A builder of automated warehouses keeps goods in totes, stacked under a grid of crossing rails. It needs a grid warehouse picking robot: a battery vehicle that drives on the rails in both directions, lifts a tote out of the stack below, carries it to another cell and sets it down. Hundreds share a grid and pass in neighbouring cells, so each must stay within its own cell. The builder also maintains them: a stranded robot must come off on one crane hook, and its hanging tote must be wound up by hand with a dead battery.

The maker is a machine builder with machining, sheet-metal, welding, painting and assembly shops, and the trade's usual suppliers of castings, forgings, mouldings, profiles, formed plastics, gears, springs, circuit boards and drives.

| Item | Target or limit |
|---|---|
| Volume | 600 a year |
| Cost to make | up to €16,000 |
| Cell pitch | 760 × 560 mm; 4 mm between centred neighbours |
| Tracks | 725 and 525 mm apart, for 22 mm treads; lips 10 mm high, to be cleared by 10 mm |
| Height with aerials | up to 1.25 m |
| Empty mass | up to 150 kg |
| Tote | 650 × 450 × 360 mm, 35 kg full; rim 25 wide, 20 deep; 20 mm corner holes 622 × 422 apart; windows under the long rims, 400 apart |
| Stack | 21 totes; top rim up to 200 mm below the rails |
| Driving, loaded | 3.5 m/s, 2 m/s² |
| Emergency stop | within 3 m, to IEC 60204-1 |
| Change of direction | within 1 s |
| Hoisting | 0.9 m/s |
| Supply | 48 V; 5 h at 200 W mean |
| Charger | from above, poles 52 mm apart, 20 A |
| Surroundings | dry, 5 to 35 °C, cardboard dust |

## Design

**Fifty-three millimetres of wall**

The cell settles most of the layout. Take 560 mm, less the 4 mm gap and a 450 mm tote, and 53 mm is left for each wall; the long way gives the same. A tote hung beside the robot would need a second cell. So it comes up into an open belly between four thin walls, and everything bulky goes above it.

I estimate 125 kg empty. With the tote and 10 kg in hand I calculate with 170 kg: 417 N a wheel, or 834 N where an uneven track leaves one wheel with its wall's whole share.

Steered wheels would have to swivel across the lips at every crossing. Two sets of four wheels at right angles avoid that: the idle set rises 25 mm and passes the lips by 15.

A servo on the axle doesn't fit, as even a 60 mm one with its brake is 118 mm long. One motor above the deck for each pair of wheels would save four motors, but its belt would run some 420 mm down to the axle, and the distance changes by 25 mm whenever the wheels rise. So I put an outer-rotor motor, 121 × 20 mm, inside each 177 mm tyre. The wheel is then 38 mm deep from its mounting plate to its screw heads. Four motors at 8 N m push with 4 × 8/0.0885 = 362 N, or 2.1 m/s² at 170 kg; 450 rpm gives 4.2 m/s.

The wheel's two bearings sit on either side of the tread's middle, but only 14 mm apart. A lip that pushes sideways with 100 N therefore adds 100 × 88.5/14 = 632 N to each. The thin wall asks for it, but it stays open: the builder has to be asked how true the rails lie, and the bearings' life worked out with the side force that follows.

Each wall's two wheels sit on a carrier of two 6061 plates, 24 mm apart, which slides on two size 15 profile rails. One wheel with 834 N, 204 mm off centre, loads each of the four guide blocks with 834 × 204/(2 × 80) = 1,060 N. A ball screw of 5 mm lead moves the carrier. Its 0.64 N m servo, through a 15:20 belt, gives 0.64 × 20/15 × 2π/0.005 × 0.9 = 965 N, against the 834 N that a standing carrier holds. One larger servo for two opposite walls would save two servos, but the cross shaft between the end walls would have to pass under the hoist's cable reel, where only 11 mm is left above the deck.

**Eight metres down, and back into the belly**

The lowest rim lies 7.4 m below the rails and the gripper's home 0.4 m above them, so I need 7.8 m of drop and provide 7.9. Four lines keep the gripper level. Webbing 1.5 mm thick would build a spool of 47 mm radius up to 81, and torque and speed would change with it. Stainless tape of 20 × 0.1 mm builds it up only to 50. Tote and gripper, about 40 kg, pull 98 N on each tape: 49 MPa, plus 193,000 × 0.1/70 = 276 MPa of bending over the 70 mm rollers. Tape life must be tested.

One 750 W servo drives two spool shafts at 15:1. It gives 2.4 × 15 × 0.9 = 32 N m, where the load asks 392 × 0.05 = 20. Its 4 N m brake holds 60 N m at the spools. A full tote pulls each toothed belt with 257 N, so I specify a glass-cord grade for 535 N; the supplier has yet to confirm that figure.

The gripper is a folded 5052 tray that lands flat on the rim. Tapered pins find the corner holes. Claws come down inside the mouth and hook 9 mm under the rim, through the windows. Their lands lie inboard of the pivots, so the load holds them shut without power. Each tape ends on a sprung slider with 20 mm of travel, and a sensor there stops the hoist when a tape goes slack.

The battery, 320 × 190 × 150 mm, fits only above the hoist. At 2.5 m/s² of braking on the 360 mm wheelbase, the robot tips if its centre of mass is higher than 180 × 9.81/2.5 = 706 mm. I estimate about 450 empty and 400 with a tote; weighing must confirm it.

**Made by the hundred**

At 600 robots a year most structure is laser-cut plate, drilled in jigs. The corner posts are extruded, because each needs faces for two walls and the covers. Wheel hubs and stator hubs, 4,800 of each, start as forgings. The cost aim decides the deep end covers and the lid: injection moulds of that size wouldn't repay themselves on 1,200 covers and 600 lids, so they are vacuum formed in ABS, which asks for draft and rounded edges. It also decides on one wheel used eight times, and one three-channel drive board used four times, each for two wheels and a lift.

Motors, gearbox, ball screws, rails, belts, bearings, battery, sensors, computer and radio are bought. The drive boards sit inside the end plates, with heat sinks outside and a fan for each pair. Wheel cables rise inside the walls with a bow for the lift. The gripper's flat cable hangs from its own sprung reel, fed by a slip ring, and carries none of the tote's weight.

Assembly starts with the posts and the tie plates with their rails and screws. Then come the hoist on its deck, the lift servos, the carriers, the gripper from below, the battery tray, the end walls, the top frame with its electronics, and the battery. Covers, lid and recovery eye go on last. Every fitting stands on the top frame, so the lid lifts off without a wire. There is no battery hatch: the front panel and the band above it must come off first. That buys a plain front; whether it suits the builder's maintenance has still to be asked. A worn wheel is exchanged whole.

**Against the brief**

The wheel brakes called for below are not in the model that follows; it can't be released before they are.

- Cell: met. The robot measures 755.1 × 554.7 mm, which leaves 4.9 and 5.3 mm between centred neighbours. Side play in the tracks comes off that.
- Tracks: met, at 724.9 and 524.9 mm with 22 mm treads. Skirts clear the lips by 12 mm, idle tyres by 15, a carried tote by about 29, the driving wheels' hubs and the measuring wheels' encoders by 11. Tyres of 170 mm would leave the hubs only 7.5, and measuring wheels of 64 the encoders only 7. So the tyres are 2 × (67.5 + 20 + 1) = 177 mm and the measuring wheels 2 × (15 + 20 + 1) = 72, each with 1 mm to wear, for 4% less push. The measuring wheel on each wall sits on a sprung arm and may droop by no more than 5 mm when idle; to be tested.
- Height: met, 1,095 mm against 1,250. Mass: 125 kg by estimate against 150, to be weighed.
- Tote and stack: met for size and reach, with 7.9 m against 7.8. The 35 kg lift is to be tested.
- Driving: met by calculation, 4.2 m/s, which the controller holds to the 3.5 asked, and 4 × 8/(0.0885 × 170) = 2.1 m/s² at rated torque; rolling drag comes off that, and the motors' 15 N m peak leaves room for it.
- Emergency stop: missed when power fails, as there is no friction brake on the wheels. They need spring-closed brakes that act then, without tipping an empty robot; the torque of these and room for them have to be worked out. With power, a stop from the motors' 4.2 m/s would ask for 3 m/s² and take 4.2²/(2 × 3) = 2.9 m. It would leave only 834 − 510 × 0.4/0.36 = 267 N on the two rear wheels together, so they might slip. The controller therefore holds the top speed to the 3.5 m/s asked. From there 170 × 2.5 × 0.0885/4 = 9.4 N m a wheel, under the 15 N m peak, stops it at 2.5 m/s² in 3.5²/(2 × 2.5) = 2.45 m, which leaves 0.55 m, or 0.16 s, for the response, and 834 − 425 × 0.4/0.36 = 362 N at the rear. The response and the rear wheels' grip are to be tested, loaded and empty, and so is the conformity to IEC 60204-1.
- Change of direction: two strokes take 2 × 25/185 = 0.27 s plus ramps; to be tested.
- Hoisting: met; 3,000/15 = 200 rpm gives 0.99 m/s at full drop and 1.05 at the top, against 0.9.
- Supply: met by a new battery; 48 × 25 = 1,200 Wh against 1,000. Age and cold take from that: the supplier has to say how long it keeps 1,000/1,200 = 83% at 5 °C, and it must be exchanged before it falls below.
- Charger: met; two pads 52 mm apart, wired for 20 A.
- Heat and dust: to be tested. The lift screws' bearings are sealed, and the wheels have a labyrinth.
- Recovery: the M12 eye is rated for 340 kg, and the top frame, taken as a beam from post to post, bends at about 60 MPa under 170 kg, with more right beside the eye, which is yet to be calculated. A crank, kept as a service tool, fits the right front spool, and 12 V on a service socket opens the brake. Then only the hand on the crank would hold the tote's 20 N m, so the crank needs a ratchet. Neither is in the model yet; both must be drawn before release. The ratchet's arm is to stand on the deck 70 mm to the right of the shaft, with 20/0.07 = 286 N; it is engaged before the 12 V goes on and until it is off again. Both the crane lift and winding up by hand are to be tested under load.
- Volume: the processes are chosen for 600 a year, but it isn't shown that the shops can keep up; their hours for each robot have to be worked out.
- Cost: not costed; parts and labour must be added up against the €16,000 before release. Formed covers, the common wheel and the common drive board serve it.

design.py (build123d, millimetres) builds the pieces and their assembly, and ends with product, the parts list, where each made piece names the folder of its shop programs. Part 1 of 4:

FILE: design.py
"""Single-cell grid warehouse picking robot: eight hub-motor wheels on four lifting carriers, and a tote gripper on four tapes."""

import math
from collections import defaultdict, namedtuple

from build123d import *


GRID_PITCH = (760, 560)

# Stock gauges
GAUGE_18, GAUGE_16, GAUGE_14, GAUGE_13, GAUGE_11 = 1.21, 1.52, 1.9, 2.28, 3.04
PLATE_5, PLATE_6, PLATE_8, PLATE_10, PLATE_13 = 4.76, 6.35, 7.94, 9.53, 12.7
SHELL = 3  # ABS covers
PCB = 1.6

# ISO metric screws
PITCH = {3: 0.5, 4: 0.7, 5: 0.8, 6: 1, 8: 1.25, 12: 1.75}
TAP_DRILL = {3: 2.5, 4: 3.3, 5: 4.2, 6: 5, 8: 6.8, 12: 10.2}
CLINCH = {3: (4.2, 6.3, 1.5), 4: (5.4, 7.9, 2), 5: (6.4, 8.7, 2)}  # hole, body and height of a clinch nut
CLEAR = {3: 3.4, 4: 4.5, 5: 5.5, 6: 6.6, 8: 9, 12: 13.5}

# The four walls. Each has a frame of its own: x to the right as seen from outside, y up from the rail, z outward from the cavity.
Wall = namedtuple("Wall", "name inside wheel carrier slide tie cover loom cover_screws cover_row")
LONG = Wall("Long", inside=230, wheel=204, carrier=300, slide=262, tie=326, cover=303, loom=250, cover_screws=(-250, -120, -97, 0, 97, 120, 250), cover_row=266)
SHORT = Wall("Short", inside=330, wheel=180, carrier=236, slide=225, tie=255.5, cover=255, loom=145, cover_screws=(-205, 0, 205), cover_row=330)
WALLS = {"front": LONG, "right": SHORT, "back": LONG, "left": SHORT}

# The layers of a wall, from the cavity outward
TIE_IN = 1.5
TIE_OUT = TIE_IN + PLATE_8
GUIDE_HEIGHT = 24  # size 15 low profile rail with its block
SLIDE_IN = TIE_OUT + GUIDE_HEIGHT
SLIDE_OUT = SLIDE_IN + PLATE_6
PANEL_IN = SLIDE_OUT + GAUGE_11
COVER_IN = PANEL_IN + GAUGE_16
COVER_OUT = COVER_IN + SHELL
POST_OUT = 40

# Heights above the rail
SKIRT, AXLE, ARCH = 22, 88.5, 93.5
CARRIER_TOP, TIE_BOTTOM, SLIDE_BOTTOM, SLIDE_TOP, DECK = 222, 250, 192, 340, 500
DECK_TOP = DECK + PLATE_5
POST_TOP = 810
FRAME_TOP = POST_TOP + PLATE_8
LID_TOP = 895

# Frame
POST_X0, POST_X1, POST_REBATE = 305, 338, 256
POST_Y0, POST_Y1, END_X = LONG.inside + TIE_OUT, LONG.inside + POST_OUT, SHORT.inside + TIE_IN
POST_BOLT = (315, 248)
TIE_SCREWS = {LONG: (POST_BOLT[0], (270, 480)), SHORT: (POST_BOLT[1] - 1, (285, 465))}
DECK_SCREWS = (-205, -85, 85, 205)
END_SCREWS = (530, 770)
TOTE_GUIDE_LENGTH, TOTE_GUIDE_THICK, TOTE_GUIDE_SCREW, CARRIER_PLAY = 223, 12, 81.5, 0.2
TOTE_GUIDE_Z = SKIRT + TOTE_GUIDE_LENGTH / 2
GUIDE_SCREWS = (TOTE_GUIDE_Z - TOTE_GUIDE_SCREW, TOTE_GUIDE_Z + TOTE_GUIDE_SCREW)
TOTE_LEAD_IN, STRIP_X, STRIP_THICK, STRIP_SCREWS = 5, 120, 4, (45, 125, 205)
FRAME_HALF = (331, 262)

# Covers
LONG_COVER_TOP, SHORT_COVER_TOP, SHORT_COVER_DEPTH, COVER_RADIUS = 276, 492, 37, 32
COVER_POST_Z, GREASE_HOLE_Z = 45, 415
PANEL_HALF, PANEL_TOP, PANEL_EDGE, PANEL_STEP = 283, 712, 301, 14
PANEL_HOLES, BAND_HOLES, BAND_SLIT = [(-118, 672), (185, 672)], [(80, 787), (115, 738)], (-150, 735)
CLEAT_Z, CLEAT_SIZE, CLEAT_SCREWS = 744, (42, 12), [(-15, 0), (15, 0)]
PANEL_GUIDES_Z, PANEL_GUIDE_LENGTH, PANEL_GUIDE_WALL, BAND_SCREW_X = (325, 716), 44, 3.2, 312
BAND_HALF, BAND_BOTTOM, BAND_SCREWS = 319, 695, (757, 797)
VENT_HALF, VENT_BOTTOM, VENT_TOP, VENT_STANDOFF = 250, 519, 742, 35
VENT_IN = TIE_IN + PLATE_5 + VENT_STANDOFF
VENT_PITCH, VENT_HOLE, VENT_ROW = (42, 43), (19, 21), 560
AIR_SLOT, AIR_SLOT_AT = (72, 11), (116, 757)
VENT_POSTS = [(x, z) for x in (-228, 228) for z in (546, 722)]
BAR_FOOT, BAR_LENGTH, BAR_ANGLE, BAR_SCREWS = (-132, 753), 198, 18.5, (0, 135)
LID_HALF, LID_CORNER, LID_EDGE, DRAFT = (340, 271.5), 22, 12, 4
LID_TAB_X, LID_TAB_Z, LID_RECESS = 72, 853, 4
LID_BRACKET_Y, LID_BRACKET_SCREW_X = 243, 40
CROWN, CROWN_HEIGHT, CROWN_SLOPE = (256, 180), 22, 48
COLUMN_D, COLUMN_NECK = 31.75, 24

# Fittings: they stand on the top frame and look through the lid
STOP_AT, ISOLATOR_AT, LAMP_AT, WHIP_AT = (-303, -205), (-187, -165), (276, 190), (-208, 205)
STOP_D, LAMP_D, AERIAL_D, WHIP_D, LID_PLAY = 34, 64, 18, 24, 1.5
SHELF_SINK, SHELF_HOLES, SHELF_SCREWS = 4, (37, 52), [(-8, 35), (54, 35)]
SHELF_TOP = LID_TOP - SHELF_SINK
SHELVES = [Location(STOP_AT), Location(LAMP_AT, 133), Location(WHIP_AT) * Pos(-SHELF_HOLES[0], 0)]
AERIALS_AT = [tuple((shelf * Pos(x, 0)).position)[:2] for shelf, x in zip(SHELVES, SHELF_HOLES)]
SERVICE_AT, SERVICE_SIZE, FITTING_CORNER = (-197, -135), (96, 140), 8
PILLAR, SERVICE_PILLARS, CHARGE_PILLARS = 75, [(x, y) for x in (-30, 30) for y in (-62, 15)], (46, 47)
SOCKETS_AT, JACK_POST_X = [(-220, -92), (-174, -92)], 12.5
CHARGE_AT, CHARGE_SIZE, CHARGE_HEIGHT = (187, 0), (108, 110), 27
CONTACT_SIZE, CONTACT_Y, CONTACT_SCREW_X, CONTACT_SINK = (84, 24), 26, 28, 6
SLEEVE_D, SLEEVE_FLANGE, SLEEVE_PROUD = 11, 5, 0.15
BUSH_HOLE, AERIAL_HOLE = 22.5, 10.5  # IEC 60947-5-1: 22.3 +0.4

# Wheels: z runs outward from the carrier plate
TYRE_D, TYRE_FROM, TYRE_TO, FACE_D = 177, 12, 34, 135
RIM_SEAT_D, RIM_FROM, RIM_TO, HUB_TO, RIM_SCREW_R = 154, 2.7, 32.5, 35, 63.5
TYRE_EDGE, TYRE_KEYS, TYRE_KEY_WIDE, TYRE_KEY_DEEP = 1.5, (15, 22), 4, 1.5
STATOR_D, STATOR_BORE, ROTOR_D, STACK_FROM, STACK_TO = 110, 72, 121, 7, 27
STATOR_COILS, ROTOR_POLES = 27, 30
SPIGOT_D, MOUNT_R, LEAD_R, LEAD_SLOT = 30, 31.5, 46, 11
AXLE_FLANGE_D, AXLE_FLANGE_FROM, AXLE_FLANGE_TO, AXLE_SCREW_R = 50, 4, 8.5, 21
WEB_FROM, ENCODER_BORE, DISC_BORE, DISC_THICK = RIM_TO - 1.5, 58, 50, 1.4
WHEEL_BEARINGS, BEARING_6804 = (9.5, 23.5), (20, 23.8, 32, 7)
BEARING_SEAT = 31.98  # N7 for the 32 outer rings
ODOMETER_OFFSET, ODOMETER_D, ODOMETER_ARCH, ODOMETER_FROM = 125, 72, 41, 20
ODOMETER_WIDE = TYRE_TO - 2 - ODOMETER_FROM
ODOMETER_SCREWS, SENSOR_AT, SENSOR_SCREWS = [(10, 22), (20, 44)], (45, 26), [(0, 19), (0, 29)]
SENSOR_EYE = 5

# Wheel lift
LIFT_STROKE, SCREW_LEAD, SCREW_W = 25, 5, 21.5
RAIL_X, RAIL_FROM, RAIL_LENGTH, RAIL_HOLES, BLOCKS_Z, BLOCK_HOLES = 105, 252, 200, (10, 70, 130, 190), (300, 380), 13
NUT_BLOCK_Z, NUT_BLOCK_HEIGHT, NUT_SCREW_R, WING_X = 373, 22, 19, 36
HOUSING_Z, HOUSING_HEIGHT, HOUSING_EAR, BEARING_3201, KEEPER_X = 440, 20, 5.5, (12, 18.5, 32, 15.9), 20
LINK_LENGTH, LINK_ANGLE = 85, 20
BUFFER_D, BUFFER_LENGTH, BUFFER_CORE_D, BUFFER_FOOT, BUFFER_THREAD, BUFFER_STUD = 14, 12, 8, 2, 6, 7
LINK_TOP = (WING_X, NUT_BLOCK_Z + NUT_BLOCK_HEIGHT / 2)
LINK_FOOT = (WING_X + LINK_LENGTH * math.sin(math.radians(LINK_ANGLE)), LINK_TOP[1] - LINK_LENGTH * math.cos(math.radians(LINK_ANGLE)))
BUFFERS_Z = (NUT_BLOCK_Z - BUFFER_D / 2, NUT_BLOCK_Z + NUT_BLOCK_HEIGHT + LIFT_STROKE + BUFFER_D / 2)
LIFT_TEETH, LIFT_CENTRES, LIFT_BELT_Z, LIFT_MOTOR_HOLES = (15, 20), 56.1, 478, 35
LIFT_SHAFT_D, SCREW_END_D, BELT_SLACKEN, BELT_TAKE_UP = 11, 10, 5, 1
LIFT_KEYS, LIFT_KEY_LENGTH = {LIFT_SHAFT_D: (4, 2.5, 1.8), SCREW_END_D: (3, 1.8, 1.4)}, 16  # DIN 6885: width, depth in the shaft and in the hub

# Hoist
HOIST_TRAVEL, HOIST_Z, HOIST_TEETH, GEARBOX_RATIO = 7900, 570, (32, 48), 10
SHAFT_X, SHAFT_D, SHAFT_HALF, KEY, KEY_TOP, SLIP_RING_HOLES = 149, 20, 188, (6, 20), 12.5, 33
CHEEK_Y, CHEEK_HALF, CHEEK_TOP, CHEEK_FEET, CHEEK_DOWEL, TRAY_SCREW_X, GEARBOX_HOLES = 100, 185, 640, (-170, -65, 65, 170), 100, 173, 35
CHEEK_MID = CHEEK_Y - PLATE_13 / 2
HOIST_BELT_Y, GEARBOX_PILOT, PILOT_DEPTH = {1: -120, -1: -139}, 60, 3.5
IDLER_D, IDLER_LENGTH, IDLER_AT, IDLER_SLOT, IDLER_SPACERS = 32, 19, (52, -10.7), 38, {1: 10, -1: 30}
IDLER_SLOT_AT = (IDLER_AT[0], -25)
TAPE_R, TAPE_Y, SPOOL_CORE_R, SPOOL_HALF, SPOOL_HUB = 50, 175, 47, 13, 10
TAPE_MEAN_R, SPOOL_HOLE, CRANK_HOLE_R, FLANGE_RISE = 48.7, 8, 30, 4
REEL_CORE_R, REEL_WEB, REEL_LEAD_R, RING_ROTOR_D, RING_ROTOR_END = 46.2, -1, 34, 30, 74
CABLE_X, REEL_PLAY = SHAFT_X + 51.5, 130
SPRING_WIRE, SPRING_R, SPRING_COILS, SPRING_PITCH, SPRING_BEND, SPRING_LEG = 1.4, 13, 14, 2, 2.5, 8
SPRING_SPAN = SPRING_COILS * SPRING_PITCH + 2 * SPRING_BEND
ROLLER_X, ROLLER_Z, ROLLER_R, ROLLER_HALF, ROLLER_BORE = 255, 548, 35, 13, 11.92
TAPE_X, ROLLER_FEET = ROLLER_X + ROLLER_R + 1, [(-14, 0), (14, 0)]
GUARD_THICK, GUARD_GAP, GUARD_WALL, GUARD_LUG = 19.05, 2, 8, 7
GUARD_LEGS = (SHAFT_X - TAPE_R - FLANGE_RISE - 0.5, ROLLER_X + ROLLER_R + FLANGE_RISE + 0.5)
GUARD_FEET = (GUARD_LEGS[0] - GUARD_WALL - GUARD_LUG, GUARD_LEGS[1] + GUARD_WALL + GUARD_LUG)
BATTERY, BATTERY_PLUG, BATTERY_DATA = (320, 190, 150), (-120, 90), (-136, 128)
BATTERY_PIN_AT, BATTERY_PIN_D, BATTERY_EAR_AT, BATTERY_EAR = (120, 20), 10, (171, 30), 3
TRAY_HALF, TRAY_FLANGE, TRAY_REACH, TRAY_TIE = 189, 50, 268, (60, 35)
EAR_BLOCK, EAR_BLOCK_LENGTH, EAR_BLOCK_SCREWS = 25.4, 30, (-8, -22)
EAR_BLOCK_X = TRAY_HALF - GAUGE_13 - EAR_BLOCK / 2

# Gripper, for a 650 x 450 x 360 tote whose rim is 25 wide and 20 deep, with a window under it for each claw and a 20 hole in each corner
TOTE_HALF, TOTE_RIM = (325, 225), 25
GRIPPER_Z, GRIPPER_HALF, GRIPPER_RIM = 402, (TOTE_HALF[0] - 1, TOTE_HALF[1] - 1), 30
GRIPPER_TOP = GRIPPER_Z + GAUGE_13
CLAW_X, CLAW_Y, CLAW_RISE, CLAW_DROP, CLAW_TAIL, CLAW_SWING, CLAW_SHAFT_D = 200, TOTE_HALF[1] - TOTE_RIM + 10, 18, 43, 52, 20, 7.938
CLAW_BLOCK_X, CLAW_BLOCK_FEET, CLAW_SHAFT_HALF, CROSS_PIN_D = CLAW_X + 10, (-32, -18), 220, 2.5
CLAW_GEAR_X, CLAW_TEETH, CLAW_BACKLASH = 150, (24, 20), 0.18
CLAW_MOTOR_AT, CLAW_MOTOR_HOLES, CLAW_MOTOR_FEET, CLAW_MOTOR_LENGTH, PINION_SCREW_Z = (CLAW_GEAR_X - 6, CLAW_Y - sum(CLAW_TEETH) / 2), 13, (-22, 7.5), 96, 11.5
DOCK_D, DOCK_CONE_D, DOCK_BUFFER = 28, 20, 10
GUIDE_PIN_AT = (TOTE_HALF[0] - DOCK_D / 2, TOTE_HALF[1] - DOCK_D / 2)
ANCHOR_WIDE, ANCHOR_THICK, ANCHOR_HEIGHT, ANCHOR_SCREWS = 38.1, 15.875, 40, [(-13.5, 30), (13.5, 30)]
ANCHOR_X, CABLE_ANCHOR_AT = TAPE_X - 1 - ANCHOR_THICK / 2, (CABLE_X + 1 + ANCHOR_THICK / 2, 0)
TAKE_UP, TAKE_UP_PIN_D, TAKE_UP_PIN_X, SLACK_EYE_Z = 20, 8, 13, 57.5
TAKE_UP_WIRE, TAKE_UP_SPRING_D, TAKE_UP_COILS, TAKE_UP_FREE, TAKE_UP_FITTED = 0.7, 10, 23, 62, 24
ANGLE_HIGH, ANGLE_WIDE, ANGLE_WALL, ANGLE_HALF = 63.5, 38.1, 3.175, 33
TAKE_UP_PIN_Z = ANGLE_WALL + 0.2 + ANCHOR_THICK / 2
ANCHOR_TOP = GRIPPER_TOP + ANGLE_WALL + TAKE_UP + ANCHOR_HEIGHT
LANDING_EYE, HOME_SENSOR, FLUSH_NUT_HOLE = (TOTE_HALF[0] - TOTE_RIM + 9, 0), (-225, -40), 4.4

# Boards: size, screw holes and place
BOARD_GAP, SPACER_HOLE = 4, CLINCH[3][0]
BOARDS = {
    "Drive board": ((180, 120), [(x, y) for x in (-85, 85) for y in (8, 55)] + [(-30, -55), (30, -55)]),
    "Hoist board": ((110, 120), [(x, y) for x in (-50, 50) for y in (-55, 55)]),
    "Power board": ((260, 140), [(x, y) for x in (-125, -50, 125) for y in (-65, 65)] + [(28, 65), (50, -65), (-125, -18), (-10, -28), (125, -8)]),
    "Controller board": ((130, 90), [(x, y) for x in (-60, 60) for y in (-40, 40)]),
    "Gripper board": ((90, 70), [(x, y) for x in (-40, 40) for y in (-30, 30)]),
}
DRIVE_Y, DRIVE_Z, FAN_Z, FAN_HOLES = 140, 690, 690, 25
SINK_SIZE, SINK_Z, SINK_SCREWS, SINK_X = (150, 130), 668, [(-52.5, 0), (52.5, 0)], 130
TOP_BOARDS = {"Power board": Location((60, -160)), "Controller board": Location((-140, 10)), "Hoist board": Location((130, 150), -90)}
GRIPPER_BOARD_AT = (90, 0)
COMPUTER_AT, RADIO_AT, MODULE_SIZE, MODULE_SCREWS = (-85, 185), (-210, 185), (90, 70), [(-51, 0), (51, 0)]
PORT_Z, ETHERNET_X, SUPPLY_X, COAX_X = 14, 26, 15, (-34, -18, -2)
PAD_Y, CHANNEL_PITCH = -27, 60
RESISTORS_AT, RESISTOR_SCREWS, RESISTOR_LUG = [(226, -212), (280, -212)], (18.5, 17.5), (41, 12)
THERMAL_SWITCH_AT = (0, 0, 30)
GLAND_AT, GLAND_THREAD = (-227, -151), 25

# Sockets on the boards: kind, x, y and turn
PEGS = {"Mini-Fit 8": (6.3, -6.6), "Mini-Fit 14": (12.6, -6.6), "Mini-Fit 20": (18.9, -6.6), "Mega-Fit 4": (8.05, -2.3)}
PLUGS = {
    "Drive board": {**{f"J{k + 2}": ("Mini-Fit 20", k * CHANNEL_PITCH, -60, 180) for k in (-1, 0, 1)}, "J4": ("XH 2", 80, 40, 90), "J9": ("Mini-Fit 8", 0, 60, 0)},
    "Hoist board": {"J1": ("Mini-Fit 20", 0, -60, 180), "J9": ("Mini-Fit 14", 55, 30, -90)},
    "Power board": {"J1": ("stud M5", -118, 2, 0), "J2": ("stud M5", -92, 50, 0), "J3": ("Mini-Fit 8", -26, 70, 0), "J4": ("Mini-Fit 8", 6, 70, 0), "J5": ("Mini-Fit 14", 58, 70, 0),
                    "J6": ("Mini-Fit 8", 96, 70, 0), "J7": ("Mini-Fit 8", 130, 20, -90), "J8": ("XH 16", -66, 44, 90), "J9": ("XH 4", 117, 52, 0), "J10": ("stud M5", -118, -38, 0),
                    "J11": ("Mega-Fit 4", 112, -38, 90), "J12": ("stud M5", -111, 50, 0), "J13": ("stud M5", -118, 21, 0), "J14": ("XH 4", 110, -65, 0), "J15": ("XH 2", -124, 37, 90)},
    "Controller board": {"J1": ("XH 16", 57, 0, 90), "J2": ("XH 4", -44, -38, 0), "J3": ("XH 3", 44, 38, 0), "J4": ("XH 5", -24, -38, 0), "J5": ("XH 2", 44, -38, 0),
                         "J6": ("XH 6", -58, -18, 90), "J7": ("XH 3", -58, 20, 90), "J8": ("XH 4", 26, 38, 0)},
    "Gripper board": {"J1": ("XH 4", 38, -12, 90), "J2": ("XH 6", -20, -28, 0), "J3": ("XH 6", -20, 28, 0), "J4": ("XH 9", -38, 6, 90), "J5": ("XH 9", 38, 10, 90),
                      "J6": ("XH 3", 22, -28, 0), "J7": ("XH 3", 22, 28, 0)},
}

# Ways for the looms: windows as x0, x1, y0, y1, and tie bridges as x, y and the cable's heading
FRAME_WINDOWS = [(i * 264, i * 324, j * 105, j * 165) for i in (-1, 1) for j in (-1, 1)] + [(-20, 50, 110, 175), (-247, -217, -35, 50), (246, 286, -35, 25)]
FRAME_TIES = {"front left 1": (-35, -52, 180), "front left 2": (-160, -56, 180), "front left 3": (-250, -112, 215),
              "back left 1": (45, 25, 125), "back left 2": (-45, 74, 170), "back left 3": (-150, 80, 175), "back left 4": (-250, 112, 145),
              "back right 1": (185, 0, 60), "back right 2": (252, 105, 45), "front right": (245, -140, 0), "hoist": (138, 5, 72),
              "gripper": (250, -80, 215), "battery": (-128, -190, 350), "battery data": (-212, -72, 110), "charge": (12, -34, 195), "stop button": (-262, -72, 40),
              "lamp 1": (214, 108, 240), "lamp 2": (95, 66, 180), "lamp 3": (-30, 100, 175), "aerial 1": (-300, -60, 90), "aerial 2": (-290, 45, 75), "aerial 3": (-148, 108, 180)}
DECK_TIES = [(150, -130, 10), (240, -110, 15)]  # for the front lift's cable; the back lift's lie opposite
GRIPPER_TIES = {"front claws": (30, -115, 65), "back claws": (25, 115, 295), "left outer": (-170, 0, 0), "left inner": (-30, 6, 0), "right": (212, 45, 180),
                "left front": (-240, -40, 50), "left back": (-240, 40, 310), "right front": (246, -30, 90), "hook 1": (128, -108, 105), "hook 2": (128, 108, 255)}
LIFT_GLAND, HOIST_GLAND, SENSOR_LEAD = (40, 0, 22), (0, 43, -129), (0, 38, 5)
CARRIER_TIE_Z, SENSOR_TIE_Z, WALL_TIE_Z, SENSOR_RUN_TIE = 211, 140, DECK - 16, (-88, 174)

UP, DOWN = (0, 0, 1), (0, 0, -1)
CUT = Mode.SUBTRACT
ON_BASE = (Align.CENTER, Align.CENTER, Align.MIN)


# Features


def ring_of(radius, count, start=0):
    return [(radius * math.cos(a), radius * math.sin(a)) for a in (math.radians(start + 360 * k / count) for k in range(count))]


def both_sides(points):
    return [(side * x, y) for x, y in points for side in (-1, 1)]


def corners(x, y):
    return [(i * x, j * y) for i in (-1, 1) for j in (-1, 1)]


def about(centre, points):
    return [(centre[0] + x, centre[1] + y) for x, y in points]


def level(points, z):
    return [(x, y, z) for x, y in points]


def half_section(*points):
    """The (radius, z) outline of a turned piece."""
    with BuildSketch(Plane.XZ) as section:
        Polygon(*points, align=None)
    return section.sketch


def patch(x0, x1, y0, y1, radius=0, mode=Mode.ADD):
    with Locations(((x0 + x1) / 2, (y0 + y1) / 2)):
        if radius:
            RectangleRounded(abs(x1 - x0), abs(y1 - y0), radius, mode=mode)
        else:
            Rectangle(abs(x1 - x0), abs(y1 - y0), mode=mode)


def block(x0, x1, y0, y1, z0, z1, mode=Mode.ADD):
    with Locations(((x0 + x1) / 2, (y0 + y1) / 2, (z0 + z1) / 2)):
        Box(abs(x1 - x0), abs(y1 - y0), abs(z1 - z0), mode=mode)


def bosses(points, d, length, way=UP, mode=Mode.ADD):
    with Locations(*[Plane(origin=p, z_dir=way).location for p in points]):
        Cylinder(d / 2, length, align=ON_BASE, mode=mode)


def rod(d, z0, z1, mode=Mode.ADD):
    bosses([(0, 0, z0)], d, z1 - z0, UP, mode)


def drilled(points, d, depth, way=DOWN):
    bosses(points, d, depth, way, CUT)


def tapped_blind(points, size, depth, way=DOWN):
    drilled(points, size, depth, way)
    drilled(points, TAP_DRILL[size], depth + 3 * PITCH[size], way)


def countersunk(points, size, depth, way=DOWN):
    """For ISO 10642 heads."""
    drilled(points, CLEAR[size], depth, way)
    lead_in(points, CLEAR[size], (2.24 * size - CLEAR[size]) / 2, way)


def lead_in(points, d, size, way=DOWN):
    with Locations(*[Plane(origin=p, z_dir=way).location for p in points]):
        Cone(d / 2 + size, d / 2, size, align=ON_BASE, mode=CUT)


def folded(plane, points, thickness):
    """The section of a sheet that is bent along a middle line, with an inside radius of one thickness."""
    line = [Vector(p) for p in points]
    normals = [(b - a).normalized().cross(Vector(UP)) for a, b in zip(line, line[1:])]
    mitres = [normals[0], *[(m + n) / (1 + m.dot(n)) for m, n in zip(normals, normals[1:])], normals[-1]]
    right, left = ([p + m * side * thickness / 2 for p, m in zip(line, mitres)] for side in (1, -1))
    with BuildSketch(plane) as section:
        Polygon(*right, *left[::-1], align=None)
        for k in range(1, len(line) - 1):
            inner, outer = (left, right) if normals[k - 1].cross(normals[k]).Z > 0 else (right, left)
            fillet(section.vertices().sort_by_distance(inner[k])[0], thickness)
            fillet(section.vertices().sort_by_distance(outer[k])[0], 2 * thickness)
    return section.sketch


def hexagon(across_flats, z):
    with BuildSketch(Plane.XY.offset(z)) as section:
        RegularPolygon(across_flats / 2, 6, major_radius=False)
    return section.sketch


def tie_slots(centres, angle, mode=CUT):
    """Pairs of slots that leave a bridge for a cable tie; the cable runs at the angle."""
    for centre in centres:
        with Locations(Location(centre, angle)), Locations((0, -8), (0, 8)):
            SlotOverall(10, 8, mode=mode)


def pulley_radius(teeth):
    """Over the tips of an HTD 5M pulley."""
    return teeth * 5 / (2 * math.pi) - 0.57


# Frame


def corner_post(hand):
    """Extruded post, about its inner corner; hand is 1 at the back right and front left."""
    wide, deep, rebate_x, rebate_y = POST_X1 - POST_X0, POST_Y1 - POST_Y0, END_X - POST_X0, POST_REBATE - POST_Y0
    bolt_x, bolt_y = POST_BOLT[0] - POST_X0, POST_BOLT[1] - POST_Y0
    end_y = TIE_SCREWS[SHORT][0] - POST_Y0
    with BuildPart() as post:
        with BuildSketch(Plane.XY.offset(SKIRT)) as section:
            patch(0, hand * wide, 0, deep)
            patch(hand * rebate_x, hand * wide, 0, rebate_y, mode=CUT)
            fillet(section.vertices().group_by(Axis.Y)[-1], 2)
            patch(hand * 12, hand * 23, 15, deep - 4, 3, CUT)
        extrude(amount=POST_TOP - SKIRT)
        tapped_blind([(hand * bolt_x, bolt_y, POST_TOP)], 8, 16)
        tapped_blind([(hand * bolt_x, 0, z) for z in TIE_SCREWS[LONG][1]], 6, 9.5, (0, 1, 0))
        tapped_blind([(hand * bolt_x, 0, z) for z in GUIDE_SCREWS], 5, 9.5, (0, 1, 0))
        tapped_blind([(hand * rebate_x, end_y, z) for z in TIE_SCREWS[SHORT][1]], 6, 11, (-hand, 0, 0))
        tapped_blind([(hand * rebate_x, end_y, z) for z in END_SCREWS], 5, 11, (-hand, 0, 0))
        tapped_blind([(hand * (BAND_SCREW_X - POST_X0), deep, z) for z in (*PANEL_GUIDES_Z, *BAND_SCREWS)], 4, 9, (0, -1, 0))
    return post.part


def make_right_post():
    return corner_post(1)


def make_left_post():
    return corner_post(-1)


def tie_plate(wall):
    """Joins two posts, and carries a wall's rails and lift screw"""
    x, heights = TIE_SCREWS[wall]
    with BuildPart() as plate:
        with BuildSketch():
            patch(-wall.tie, wall.tie, TIE_BOTTOM, DECK)
            patch(-29, 29, 345, DECK + 20, 6, CUT)
            for side in (-1, 1):
                for z in (285, 340, 395):  # narrow, to keep the wheel cables out of the cavity
                    patch(side * 130, side * (wall.tie - 28), z, z + 43, 12, CUT)
            tie_slots(both_sides([(wall.loom, WALL_TIE_Z)]), 90)
        extrude(amount=PLATE_8)
        if wall is LONG:
            countersunk(level(both_sides((x, z) for z in heights), 0), 6, PLATE_8, UP)
        else:
            countersunk(level(both_sides((x, z) for z in heights), PLATE_8), 6, PLATE_8)
        drilled(level(both_sides((RAIL_X, RAIL_FROM + z) for z in RAIL_HOLES), PLATE_8), 4, PLATE_8)
        drilled(level(both_sides((WING_X, z) for z in BUFFERS_Z), PLATE_8), BUFFER_THREAD, PLATE_8)
        drilled(level(both_sides([(WING_X, HOUSING_Z + HOUSING_HEIGHT / 2)]), PLATE_8), 6, PLATE_8)
        tapped_blind([(x, DECK, PLATE_8 / 2) for x in DECK_SCREWS], 4, 10, (0, -1, 0))
    return plate.part


def make_long_tie_plate():
    return tie_plate(LONG)


def make_short_tie_plate():
    return tie_plate(SHORT)


def make_deck():
    """Roof of the cavity and bed of the hoist"""
    with BuildPart() as deck:
        with BuildSketch():
            RectangleRounded(2 * (SHORT.inside + TIE_OUT), 2 * POST_Y0 - 1, 3)
            for k, wall in enumerate(WALLS.values()):
                with Locations(Rot(Z=90 * k)):
                    with Locations(*[(x, -wall.inside - TIE_OUT) for x in DECK_SCREWS]):
                        SlotCenterToCenter(PLATE_8, 4.8, rotation=90, mode=CUT)
                    with Locations((0, LIFT_CENTRES - wall.inside - SCREW_W + (BELT_TAKE_UP - BELT_SLACKEN) / 2)):  # the servo slides to tension its belt
                        SlotCenterToCenter(BELT_SLACKEN + BELT_TAKE_UP, 50.5, rotation=90, mode=CUT)  # 60 mm servo flange: 50 pilot, four holes on 70
                        with Locations(*ring_of(LIFT_MOTOR_HOLES, 4, 45)):
                            SlotCenterToCenter(BELT_SLACKEN + BELT_TAKE_UP, 4.8, rotation=90, mode=CUT)
            with Locations(*corners(TAPE_X, TAPE_Y), (SHAFT_X + TAPE_MEAN_R, 0)):
                RectangleRounded(16, 30, 4, mode=CUT)
            with Locations(*corners(ROLLER_X, TAPE_Y)), Locations(*ROLLER_FEET):
                Circle(2, mode=CUT)
            with Locations(*[p for x in GUARD_FEET for p in corners(x, TAPE_Y)]):
                Circle(2, mode=CUT)
            with Locations(*corners(*GUIDE_PIN_AT)):
                Circle(DOCK_CONE_D / 2 + 0.5, mode=CUT)
            with Locations(*[(x, y) for x in CHEEK_FEET for y in (-CHEEK_MID, CHEEK_MID)]):
                Circle(CLEAR[6] / 2, mode=CUT)
            with Locations(*corners(CHEEK_DOWEL, CHEEK_MID)[2:]):
                Circle(2.5, mode=CUT)
            with Locations(*about(HOME_SENSOR, SENSOR_SCREWS)):
                Circle(1.5, mode=CUT)
            with Locations(*about(HOME_SENSOR, [(0, SENSOR_EYE)])):
                Circle(4.5, mode=CUT)
            for x, y, angle in DECK_TIES:
                tie_slots([(x, y), (-x, -y)], angle)
        extrude(amount=PLATE_5)
    return deck.part


def make_top_frame():
    """Ties the posts, and carries the electronics, the fittings and the recovery eye"""
    with BuildPart() as frame:
        with BuildSketch():
            RectangleRounded(2 * FRAME_HALF[0], 2 * FRAME_HALF[1], 16)
            Circle(CLEAR[12] / 2, mode=CUT)
            with Locations(*corners(*POST_BOLT)):
                Circle(CLEAR[8] / 2, mode=CUT)
            for window in FRAME_WINDOWS:
                patch(*window, 10, CUT)
            for x, y, angle in FRAME_TIES.values():
                tie_slots([(x, y)], angle)
            for board, at in TOP_BOARDS.items():
                with Locations(at), Locations(*BOARDS[board][1]):
                    Circle(SPACER_HOLE / 2, mode=CUT)
            with Locations(*about(COMPUTER_AT, MODULE_SCREWS), *about(RADIO_AT, MODULE_SCREWS), *corners(LID_BRACKET_SCREW_X, LID_BRACKET_Y), *about(SERVICE_AT, SERVICE_PILLARS)):
                Circle(2, mode=CUT)
            with Locations(*SHELVES), Locations(*SHELF_SCREWS):
                Circle(2, mode=CUT)
            with Locations(*RESISTORS_AT), Locations(*corners(*RESISTOR_SCREWS)):
                Circle(2, mode=CUT)
            with Locations(*about(CHARGE_AT, corners(*CHARGE_PILLARS))):
                Circle(CLEAR[4] / 2, mode=CUT)
            with Locations(GLAND_AT):
                Circle(GLAND_THREAD / 2 + 0.25, mode=CUT)
        extrude(amount=PLATE_8)
    return frame.part


def make_end_plate():
    """Closes a short side above the deck, and spreads the heat of two drives."""
    with BuildPart() as plate:
        with BuildSketch():
            patch(-SHORT.tie, SHORT.tie, DECK_TOP + 0.5, POST_TOP - 0.5, 2)
            with Locations(*[(x, DECK_TOP) for x in DECK_SCREWS]):
                Circle(7, mode=CUT)
            for side in (-1, 1):
                patch(side * (SHORT.loom - 18), side * (SHORT.loom + 14), 520, 596, 10, CUT)  # loom way
                with Locations(*about((side * DRIVE_Y, DRIVE_Z), BOARDS["Drive board"][1])):
                    Circle(SPACER_HOLE / 2, mode=CUT)
            with Locations(*both_sides([AIR_SLOT_AT])):
                RectangleRounded(*AIR_SLOT, 3, mode=CUT)
            with Locations((0, FAN_Z)):
                Circle(28, mode=CUT)
                with Locations(*corners(FAN_HOLES, FAN_HOLES)):
                    Circle(2, mode=CUT)
            with Locations(*both_sides((TIE_SCREWS[SHORT][0], z) for z in END_SCREWS)):
                Circle(CLEAR[5] / 2, mode=CUT)
            with Locations(*VENT_POSTS):
                Circle(2, mode=CUT)
        extrude(amount=PLATE_5)
        countersunk(level(both_sides(about((SINK_X, SINK_Z), SINK_SCREWS)), 0), 3, PLATE_5, UP)
    return plate.part


def make_heat_sink():
    wide, high = SINK_SIZE
    with BuildPart() as sink:
        with BuildSketch(Plane.XZ):
            patch(-wide / 2 - 1.25, wide / 2 + 1.25, 0, 6)
            with Locations((0, 17)), GridLocations(wide / 10, 0, 11, 1):
                Rectangle(2.5, 22)
        extrude(amount=high / 2, both=True)
        drilled(level(SINK_SCREWS, 0), 3, 6, UP)
    return sink.part


def ramp(start, end, thick):
    """The side view of a strip that is mitred at both ends."""
    with BuildSketch(Plane.YZ) as side:
        Polygon((start, 0), (end, 0), (end - thick, thick), (start + thick, thick), align=None)
    return side.sketch


def make_tote_guide():
    """Leads the tote's corner in, and backs both carrier plates beside their wheels: the short one by its edge, the long one by its lip"""
    half, long_end = TOTE_GUIDE_LENGTH / 2, LONG.carrier - POST_BOLT[0]
    with BuildPart() as guide:
        block(long_end + 1, END_X - POST_BOLT[0] - CARRIER_PLAY, -half, half, 0, TOTE_GUIDE_THICK)
        block(long_end - 10, 0, -half, half, PLATE_8 + CARRIER_PLAY, TOTE_GUIDE_THICK)
        extrude(ramp(-half, half, TOTE_GUIDE_THICK), amount=40, both=True, mode=Mode.INTERSECT)
        countersunk([(0, side * TOTE_GUIDE_SCREW, TOTE_GUIDE_THICK) for side in (-1, 1)], 5, TOTE_GUIDE_THICK)
    return guide.part


def make_tote_strip():
    """Carries a short carrier plate's lead-in on to the tote's end"""
    with BuildPart() as strip:
        extrude(ramp(SKIRT + TOTE_LEAD_IN, CARRIER_TOP, STRIP_THICK), amount=10, both=True)
        countersunk([(0, z, STRIP_THICK) for z in STRIP_SCREWS], 3, STRIP_THICK)
    return strip.part


def make_eye_column():
    """The recovery eye seats on its neck, and the middle of the lid on its shoulder"""
    height = LID_TOP + CROWN_HEIGHT - FRAME_TOP
    with BuildPart() as column:
        rod(COLUMN_D, 0, LID_TOP - SHELL - FRAME_TOP)
        rod(COLUMN_NECK, 0, height)
        chamfer(column.edges().sort_by(Axis.Z)[-1], 0.5)
        tapped_blind([(0, 0, height)], 12, 24)
        tapped_blind([(0, 0, 0)], 12, 24, UP)
    return column.part


# Wheel carriers and their lift


def spacer_points(wall):
    return both_sides([(wall.wheel + 30, 207), (45, 125)])


def odometer_centre(wall):
    return ODOMETER_OFFSET - wall.wheel, ODOMETER_D / 2


def carrier_plate(wall):
    axles = both_sides([(wall.wheel, AXLE)])
    with BuildPart() as plate:
        with BuildSketch():
            patch(-wall.carrier, wall.carrier, SKIRT, CARRIER_TOP, 8)
            with Locations(*about((0, 75), axles)):
                SlotOverall(76, 13, rotation=90, mode=CUT)  # way for the motor's cable
            tie_slots([(0, SENSOR_TIE_Z), *both_sides([(wall.wheel, CARRIER_TIE_Z)])], 90)
            tie_slots([SENSOR_RUN_TIE], 0)
        extrude(amount=PLATE_8)
        with BuildSketch(Plane.YZ):  # lead-in for the tote's rim
            Polygon((SKIRT, 0), (SKIRT + TOTE_LEAD_IN, 0), (SKIRT, TOTE_LEAD_IN), align=None)
        extrude(amount=wall.carrier, both=True, mode=CUT)
        if wall is SHORT:
            drilled(level(both_sides((STRIP_X, z) for z in STRIP_SCREWS), PLATE_8), 3, PLATE_8)
        drilled(level(axles, PLATE_8), SPIGOT_D, PLATE_8)
        countersunk(level([p for axle in axles for p in about(axle, ring_of(MOUNT_R, 6))], 0), 5, PLATE_8, UP)
        drilled(level(spacer_points(wall), PLATE_8), 6, PLATE_8)
        drilled(level([*about(odometer_centre(wall), ODOMETER_SCREWS), *about(SENSOR_AT, SENSOR_SCREWS), (0, COVER_POST_Z)], PLATE_8), 3, PLATE_8)
    return plate.part


def make_long_carrier_plate():
    return carrier_plate(LONG)


def make_short_carrier_plate():
    return carrier_plate(SHORT)


def block_screw_points():
    return both_sides(p for z in BLOCKS_Z for p in about((RAIL_X, z), corners(BLOCK_HOLES, BLOCK_HOLES)))


def slide_plate(wall):
    """The outer of a carrier's two plates: it rides on four guide blocks"""
    with BuildPart() as plate:
        with BuildSketch() as outline:
            patch(-wall.slide, wall.slide, SLIDE_BOTTOM, SLIDE_TOP)
            Polygon((-60, 108), (60, 108), (100, SLIDE_BOTTOM), (-100, SLIDE_BOTTOM), align=None)
            for side in (-1, 1):
                patch(side * RAIL_X - 25, side * RAIL_X + 25, SLIDE_BOTTOM, BLOCKS_Z[1] + 23)
            fillet(outline.vertices(), 10)
            patch(-45, 45, 150, 230, 15, CUT)
            for side in (-1, 1):
                patch(side * (wall.wheel - 22), side * (wall.wheel + 16), 204, 236, 10, CUT)
        extrude(amount=PLATE_6)
        drilled(level(spacer_points(wall), PLATE_6), CLEAR[6], PLATE_6)
        countersunk(level(both_sides([LINK_FOOT]), PLATE_6), 6, PLATE_6)
        drilled(level(block_screw_points(), PLATE_6), CLEAR[4], PLATE_6)
        drilled([(x, wall.cover_row, PLATE_6) for x in wall.cover_screws], 3, PLATE_6)
    return plate.part


def make_long_slide_plate():
    return slide_plate(LONG)


def make_short_slide_plate():
    return slide_plate(SHORT)


def packing_strip(wall, thickness):
    """Stands a cover off its slide plate"""
    with BuildPart() as strip:
        with BuildSketch():
            RectangleRounded(2 * wall.slide - 4, 16, 3)
        extrude(amount=thickness)
        drilled([(x, 0, thickness) for x in wall.cover_screws], CLEAR[3], thickness)
    return strip.part


def make_long_packing_strip():
    return packing_strip(LONG, GAUGE_11)


def make_short_packing_strip():
    return packing_strip(SHORT, PLATE_5)


def make_carrier_spacer():
    with BuildPart() as spacer:
        rod(19.05, 0, GUIDE_HEIGHT)
        chamfer(spacer.edges().filter_by(GeomType.CIRCLE), 0.5)
        rod(CLEAR[6], 0, GUIDE_HEIGHT, CUT)
    return spacer.part


def make_lift_link():
    with BuildPart() as link:
        with BuildSketch():
            with Locations((0, -LINK_LENGTH / 2)):
                SlotCenterToCenter(LINK_LENGTH, 18, rotation=90)
        extrude(amount=PLATE_6)
        drilled([(0, 0, PLATE_6)], CLEAR[6], PLATE_6)
        drilled([(0, -LINK_LENGTH, PLATE_6)], 6, PLATE_6)
    return link.part


def make_nut_block():
    """Holds the ball nut between the two links; -y is outward"""
    link_face = SCREW_W - SLIDE_IN + PLATE_6
    with BuildPart() as nut_block:
        with BuildSketch() as outline:
            Rectangle(42, 36)
            patch(-44, 44, link_face, 9.5)
            fillet(outline.vertices(), 3.5)
        extrude(amount=NUT_BLOCK_HEIGHT)
        drilled([(0, 0, NUT_BLOCK_HEIGHT)], 28.2, NUT_BLOCK_HEIGHT)
        lead_in([(0, 0, NUT_BLOCK_HEIGHT)], 28.2, 0.5)
        tapped_blind(level(ring_of(NUT_SCREW_R, 4, 45), NUT_BLOCK_HEIGHT), 5, 12)
        drilled([(x, link_face, NUT_BLOCK_HEIGHT / 2) for x in (-WING_X, WING_X)], 6, 20, (0, 1, 0))
    return nut_block.part


def make_bearing_housing():
    """Takes the lift screw's thrust into the tie plate; -y is outward"""
    seat = SCREW_W - TIE_OUT
    with BuildPart() as housing:
        with BuildSketch() as outline:
            patch(-25, 25, -19.5, 19.5)
            patch(-44, 44, -HOUSING_EAR, seat)
            fillet(outline.vertices(), 3.5)
        extrude(amount=HOUSING_HEIGHT)
        rod(27, 0, HOUSING_HEIGHT, CUT)
        rod(BEARING_SEAT, 0, BEARING_3201[3], CUT)
        lead_in([(0, 0, 0)], BEARING_SEAT, 0.4, UP)
        tapped_blind([(x, 0, 0) for x in (-KEEPER_X, KEEPER_X)], 5, 10, UP)
        drilled([(x, -HOUSING_EAR, HOUSING_HEIGHT / 2) for x in (-WING_X, WING_X)], CLEAR[6], 20, (0, 1, 0))
    return housing.part


def rail_section(play):
    """Size 15 profile rail with its two ball grooves."""
    with BuildSketch(Plane.XZ) as section:
        flank = [(7.5 + play, 0), (7.5 + play, 6), (5.5 + play, 8), (7.5 + play, 10), (7.5 + play, 12.5 + play)]
        Polygon(*flank, *[(-x, z) for x, z in flank[::-1]], align=None)
    return section.sketch


def make_guide_rail():
    with BuildPart() as rail:
        extrude(rail_section(0), amount=RAIL_LENGTH, dir=(0, 1, 0))
        drilled([(0, y, 12.5) for y in RAIL_HOLES], CLEAR[4], 12.5)
        drilled([(0, y, 12.5) for y in RAIL_HOLES], 7.5, 7)
    return rail.part


def make_guide_block():
    with BuildPart() as carriage:
        block(-17, 17, -20, 20, 4.5, GUIDE_HEIGHT)
        block(-16.5, 16.5, -28.5, 28.5, 4.5, GUIDE_HEIGHT - 1)  # ball returns and wipers
        extrude(rail_section(0.04), amount=30, both=True, mode=CUT)
        drilled(level(corners(BLOCK_HOLES, BLOCK_HOLES), GUIDE_HEIGHT), 4, 7)
    return carriage.part


def lift_key(shaft, z, mode=Mode.ADD):
    """DIN 6885 A, in the -x side of a shaft."""
    wide, sunk, _ = LIFT_KEYS[shaft]
    with BuildSketch(Plane.YZ.offset(sunk - shaft / 2)) as outline, Locations((0, z)):
        SlotOverall(LIFT_KEY_LENGTH, wide, rotation=90)
    extrude(outline.sketch, amount=-wide, mode=mode)


def make_ball_screw():
    """16 x 5, with a machined end; z = 0 at the bearing's shoulder."""
    with BuildPart() as screw:
        rod(16, -88, 0)
        rod(12, 0, 23)
        rod(SCREW_END_D, 23, 45)
        block(4.5, 6, -5, 5, 24, 45, CUT)
        lift_key(SCREW_END_D, LIFT_BELT_Z - HOUSING_Z - 4, CUT)
    return screw.part


def make_lift_screw_key():
    with BuildPart() as key:
        lift_key(SCREW_END_D, LIFT_BELT_Z - HOUSING_Z - 4)
    return key.part


def make_ball_nut():
    with BuildPart() as nut:
        with BuildSketch():
            Circle(24)
            Rectangle(50, 39, mode=Mode.INTERSECT)
        extrude(amount=10)
        rod(28, -32, 0)
        rod(16.1, -32, 10, CUT)
        drilled(level(ring_of(NUT_SCREW_R, 4, 45), 10), CLEAR[5], 10)
    return nut.part


def make_buffer_pin():
    """Steel core of a lift's stop. The nut block meets it from the side, so it is screwed down on a wide foot"""
    with BuildPart() as core:
        rod(BUFFER_THREAD, -BUFFER_STUD, 0)
        rod(BUFFER_D, 0, BUFFER_FOOT)
        rod(BUFFER_CORE_D, 0, BUFFER_LENGTH)
        extrude(hexagon(5, BUFFER_LENGTH), amount=-4, mode=CUT)
    return core.part


def make_buffer():
    with BuildPart() as buffer:
        rod(BUFFER_D, BUFFER_FOOT, BUFFER_LENGTH)
        fillet(buffer.edges().sort_by(Axis.Z)[-1], 1.5)
        rod(BUFFER_CORE_D, 0, BUFFER_LENGTH, CUT)
    return buffer.part


def pulley_teeth(teeth):
    with BuildSketch() as wheel:
        Circle(pulley_radius(teeth))
        with PolarLocations(pulley_radius(teeth) - 0.5, teeth):
            Circle(1.55, mode=CUT)
    return wheel.sketch


def lift_pulley(teeth, shaft):
    """HTD 5M for a 9 belt, about the belt's middle; the hub points to +z, its set screw to +x, its keyway to -x."""
    wide, _, deep = LIFT_KEYS[shaft]
    with BuildPart() as pulley:
        extrude(pulley_teeth(teeth), amount=6, both=True)
        bosses([(0, 0, -7), (0, 0, 6)], 2 * pulley_radius(teeth) + 5, 1)
        rod(21, 7, 15)
        rod(shaft + 0.04, -7, 15, CUT)
        block(-shaft / 2 - deep, 0, -wide / 2, wide / 2, -7, 15, CUT)
        drilled([(0, 0, 11)], 4, 11, (1, 0, 0))
    return pulley.part


def make_lift_motor_pulley():
    return lift_pulley(LIFT_TEETH[0], LIFT_SHAFT_D)


def make_lift_screw_pulley():
    return lift_pulley(LIFT_TEETH[1], SCREW_END_D)


def taut_outline(wheels):
    """Anticlockwise round wheels of (x, y, radius); one with a negative radius presses from outside."""
    spans = [math.atan2(y1 - y0, x1 - x0) - math.asin((r1 - r0) / math.hypot(x1 - x0, y1 - y0)) for (x0, y0, r0), (x1, y1, r1) in zip(wheels, wheels[1:] + wheels[:1])]

    def touch(k, course):
        x, y, radius = wheels[k]
        return x + radius * math.sin(course), y - radius * math.cos(course)

    with BuildSketch() as outline:
        with BuildLine():
            for k, (_, _, radius) in enumerate(wheels):
                wrap = (spans[k] - spans[k - 1]) % math.copysign(math.tau, radius)
                Line(touch(k - 1, spans[k - 1]), touch(k, spans[k - 1]))
                ThreePointArc(touch(k, spans[k - 1]), touch(k, spans[k - 1] + wrap / 2), touch(k, spans[k]))
        make_face()
    return outline.sketch


def belt(teeth, centres, width, idlers=()):
    """The corded back of an HTD 5M belt, from the small pulley toward +x; its teeth are left off"""
    first, second = map(pulley_radius, teeth)
    with BuildPart() as loop:
        for out, mode in ((1.7, Mode.ADD), (0.02, CUT)):
            wheels = [(0, 0, first + out), *[(x, y, out - 1.72 - IDLER_D / 2) for x, y in idlers], (centres, 0, second + out)]
            extrude(taut_outline(wheels), amount=width / 2, both=True, mode=mode)
    return loop.part


def make_lift_belt():
    return belt(LIFT_TEETH, LIFT_CENTRES, 9)


def servo_section(size, z, relief):
    with BuildSketch(Plane.XY.offset(z)) as section:
        RectangleRounded(size, size, 4)
        if relief:
            with Locations(*corners(size / 2, size / 2)):
                Circle(relief, mode=CUT)
    return section.sketch


def make_lift_motor():
    """60 mm servo flange on z = 0; brake and encoder at the far end."""
    with BuildPart() as motor:
        extrude(servo_section(60, 0, 0), amount=7)
        extrude(servo_section(60, 7, 13), amount=88)
        rod(54, 95, 118)
        rod(50, -3, 0)
        bosses([(29, 0, 22)], 14, 11, (1, 0, 0))  # cable gland
        drilled(level(ring_of(LIFT_MOTOR_HOLES, 4, 45), 7), CLEAR[4], 7)
        rod(LIFT_SHAFT_D + 0.1, -3, 40, CUT)
    return motor.part


def make_lift_motor_shaft():
    with BuildPart() as shaft:
        rod(LIFT_SHAFT_D, -30, 39.9)
        block(LIFT_SHAFT_D / 2 - 0.5, 6, -5, 5, -30, -8, CUT)
        lift_key(LIFT_SHAFT_D, -20.5)
    return shaft.part

def make_motor_nut_plate():
    """Slides under the deck with its lift servo"""
    with BuildPart() as plate:
        with BuildSketch():
            RectangleRounded(62, 62, 6)
            Circle(24, mode=CUT)
        extrude(amount=PLATE_5)
        drilled(level(ring_of(LIFT_MOTOR_HOLES, 4, 45), PLATE_5), 4, PLATE_5)
    return plate.part


# Motor wheel


def axle_screws():
    return ring_of(AXLE_SCREW_R, 4, 45)


def make_wheel_axle():
    """Its flange is screwed to the stator hub, and its spigot locates in the carrier plate. The 12.5 bore takes the mandrel that leads the rotor on"""
    groove = WHEEL_BEARINGS[1] + BEARING_6804[3] + 0.1
    spigot, seat, flange = SPIGOT_D / 2 - 0.02, BEARING_6804[0] / 2, AXLE_FLANGE_D / 2
    with BuildPart() as axle:
        revolve(half_section((6.25, -7), (spigot - 0.6, -7), (spigot, -6.4), (spigot, AXLE_FLANGE_FROM), (flange, AXLE_FLANGE_FROM), (flange, AXLE_FLANGE_TO),
                             (11.7, AXLE_FLANGE_TO), (11.7, WHEEL_BEARINGS[0]), (seat, WHEEL_BEARINGS[0]), (seat, 33.3), (seat - 0.7, 34), (6.25, 34)), Axis.Z)
        revolve(half_section((9.5, groove), (11, groove), (11, groove + 1.3), (9.5, groove + 1.3)), Axis.Z, mode=CUT)  # DIN 471, 20
        drilled(level(axle_screws(), AXLE_FLANGE_TO), 4, AXLE_FLANGE_TO - AXLE_FLANGE_FROM)
    return axle.part


def lead_slot():
    with BuildSketch() as slot, Locations((0, LEAD_R + 14)):
        SlotCenterToCenter(28, LEAD_SLOT, rotation=90)
    return slot.sketch


def make_stator_hub():
    """Fixed back of the motor; its step and the rim's lip form the dust labyrinth. The stator's cable drops through the slot"""
    seat, pilot = STATOR_BORE / 2 - 0.03, ENCODER_BORE / 2 - 0.02
    with BuildPart() as hub:
        revolve(half_section((SPIGOT_D / 2, 0), (FACE_D / 2, 0), (FACE_D / 2, 2), (56.8, 2), (56.8, 3.5), (38, 3.5), (38, STACK_FROM), (seat, STACK_FROM),
                             (seat, STACK_TO - 0.6), (seat - 0.6, STACK_TO), (pilot, STACK_TO), (pilot, STACK_TO + 1.5), (27.5, STACK_TO + 1.5),
                             (27, AXLE_FLANGE_FROM), (SPIGOT_D / 2 + 0.5, AXLE_FLANGE_FROM), (SPIGOT_D / 2, AXLE_FLANGE_FROM - 0.5)), Axis.Z)
        tapped_blind(level(ring_of(MOUNT_R, 6), 0), 5, 10, UP)
        countersunk(level(axle_screws(), 0), 4, AXLE_FLANGE_FROM, UP)
        extrude(lead_slot(), amount=4, mode=CUT)
    return hub.part


def make_wheel_stator():
    """Frameless stator of M400-50A laminations with potted coils; its cable leaves through the stator hub's slot, which the potting's tongue closes"""
    with BuildPart() as stator:
        rod(STATOR_D, STACK_FROM, STACK_TO)
        rod(STATOR_BORE, STACK_FROM, STACK_TO, CUT)
        with Locations((0, 0, (STACK_FROM + STACK_TO) / 2)), PolarLocations(LEAD_R + 0.5, STATOR_COILS, 90):
            Box(12, 8.5, STACK_TO - STACK_FROM + 6)
        bosses([(0, LEAD_R, -7.5)], 10, 13)
        for reach, high in ((56.5, 3.5), (FACE_D / 2 - 0.3, 2)):
            block(0.1 - LEAD_SLOT / 2, LEAD_SLOT / 2 - 0.1, LEAD_R, reach, 0.1, high)
    return stator.part


def make_wheel_rotor():
    """Steel ring with a magnet for each pole"""
    with BuildPart() as rotor:
        with BuildSketch(Plane.XY.offset(STACK_FROM)):
            Circle(ROTOR_D / 2 - 0.03)
            Circle(STATOR_D / 2 + 0.6, mode=CUT)
            with PolarLocations(STATOR_D / 2, ROTOR_POLES):
                Rectangle(5.6, 2.5, mode=CUT)
        extrude(amount=STACK_TO - STACK_FROM)
    return rotor.part


def hub_screws():
    return ring_of(RIM_SCREW_R, 3, 90)


def tyre_keys(mode):
    """The grooves of the rim that the tyre is moulded into"""
    with BuildSketch(Plane.XZ) as section:
        for z in TYRE_KEYS:
            patch(RIM_SEAT_D / 2 - TYRE_KEY_DEEP, RIM_SEAT_D / 2 + 1, z, z + TYRE_KEY_WIDE)
    revolve(section.sketch, Axis.Z, mode=mode)


def make_wheel_rim():
    face, seat, bore = FACE_D / 2, RIM_SEAT_D / 2, ROTOR_D / 2
    with BuildPart() as rim:
        revolve(half_section((57.5, RIM_FROM), (face, RIM_FROM), (face, TYRE_FROM), (seat, TYRE_FROM), (seat, TYRE_TO - 5), (seat - 1, TYRE_TO - 4), (face, TYRE_TO - 4),
                             (face, RIM_TO), (bore + 0.3, RIM_TO), (bore, RIM_TO - 0.3), (bore, STACK_FROM), (57.5, STACK_FROM)), Axis.Z)
        tyre_keys(CUT)
        tapped_blind(level(ring_of(RIM_SCREW_R, 6) + hub_screws(), RIM_TO), 3, 8)
    return rim.part


def make_wheel_hub():
    """Web and bearing boss of the rotor, with a pilot for the rim and one for the encoder's disc"""
    inner, outer = WHEEL_BEARINGS
    seat, pilot, disc = BEARING_SEAT / 2, ROTOR_D / 2 - 0.03, DISC_BORE / 2 - 0.02
    with BuildPart() as hub:
        revolve(half_section((seat + 0.4, inner), (20, inner), (20.5, WEB_FROM - DISC_THICK), (disc, WEB_FROM - DISC_THICK), (disc, WEB_FROM), (pilot, WEB_FROM), (pilot, RIM_TO),
                             (FACE_D / 2, RIM_TO), (FACE_D / 2, HUB_TO), (seat + 0.4, HUB_TO), (seat, HUB_TO - 0.4), (seat, outer), (14.5, outer), (14.5, inner + BEARING_6804[3]),
                             (seat, inner + BEARING_6804[3]), (seat, inner + 0.4)), Axis.Z)
        drilled(level(ring_of(RIM_SCREW_R, 6), HUB_TO), CLEAR[3], 3)
        countersunk(level(hub_screws(), HUB_TO), 3, 3)
    return hub.part


def make_hub_face():
    with BuildPart() as face:
        rod(FACE_D, 0, GAUGE_18)
        drilled(level(ring_of(RIM_SCREW_R, 6), GAUGE_18), CLEAR[3], GAUGE_18)
        drilled([(21, 0, GAUGE_18)], 9, GAUGE_18)
    return face.part


def tread():
    """As (radius, z), from the inner side to the outer."""
    radius = TYRE_D / 2
    return [(radius - TYRE_EDGE, TYRE_FROM), (radius, TYRE_FROM + TYRE_EDGE), (radius, TYRE_TO - TYRE_EDGE), (radius - TYRE_EDGE, TYRE_TO)]


def tyre_form(outside):
    face, seat = FACE_D / 2, RIM_SEAT_D / 2
    with BuildPart() as tyre:
        revolve(half_section((seat, TYRE_FROM), *outside, (face + 0.3, TYRE_TO), (face + 0.2, RIM_TO), (face, RIM_TO), (face, TYRE_TO - 4), (seat - 1, TYRE_TO - 4), (seat, TYRE_TO - 5)), Axis.Z)
        tyre_keys(Mode.ADD)
    return tyre.part


def make_tyre():
    """Polyurethane, moulded on the primed rim and then trued on it; its lip hides the rim."""
    return tyre_form(tread())


def washer(outside, bore, thickness):
    with BuildPart() as ring:
        rod(outside, 0, thickness)
        rod(bore, 0, thickness, CUT)
    return ring.part


def make_wheel_encoder():
    return washer(80, ENCODER_BORE, PCB)


def make_wheel_encoder_disc():
    return washer(74, DISC_BORE, DISC_THICK)


def make_circlip():
    with BuildPart() as clip:
        rod(23.6, 0, 1.2)
        rod(19, 0, 1.2, CUT)
        block(0, 15, -1.5, 1.5, 0, 1.2, CUT)
    return clip.part


def make_measuring_wheel():
    """It runs on an O-ring in its groove, and stays within the tyres' width, clear of the track's lips."""
    with BuildPart() as wheel:
        revolve(half_section((3.05, 0), (33, 0), (33.5, 0.5), (33.5, 4), (31, 4), (31, 9), (33.5, 9), (33.5, ODOMETER_WIDE - 1.5), (32, ODOMETER_WIDE),
                             (0, ODOMETER_WIDE), (0, 10), (3.05, 10)), Axis.Z)
        drilled([(31, 0, 6.5)], CLEAR[4], 20, (-1, 0, 0))  # set screw
        drilled([(0, 0, 6.5)], 4, 11, (1, 0, 0))
    return wheel.part


def make_measuring_tyre():
    """An O-ring 58 x 5, stretched by 7% onto the groove's root of 62."""
    with BuildPart() as ring:
        Torus(ODOMETER_D / 2 - 2.5, 2.5)
    return ring.part


def make_odometer():
    """Shaft encoder, sold on a sprung arm that is drawn rigid"""
    with BuildPart() as unit:
        with BuildSketch():
            SlotCenterPoint((10, 22), ODOMETER_SCREWS[1], 20)
        extrude(amount=10)
        rod(30, 0, ODOMETER_FROM - 2)
        rod(6.1, 3, ODOMETER_FROM, CUT)
        drilled(level(ODOMETER_SCREWS, 10), CLEAR[3], 10)
    return unit.part


def make_odometer_shaft():
    with BuildPart() as shaft:
        rod(6, 3.1, ODOMETER_FROM + 10)
        block(2.5, 4, -3, 3, ODOMETER_FROM, ODOMETER_FROM + 10, CUT)
    return shaft.part


def flat_sensor():
    with BuildPart() as sensor:
        with BuildSketch():
            patch(-10, 10, 0, 34, 2)
        extrude(amount=10)
        bosses([(0, 34, 5)], 6, 4, (0, 1, 0))
        drilled(level(SENSOR_SCREWS, 10), CLEAR[3], 10)
    return sensor.part


def make_rail_sensor():
    return flat_sensor()


def make_proximity_sensor():
    return flat_sensor()


def make_claw_sensor():
    return flat_sensor()
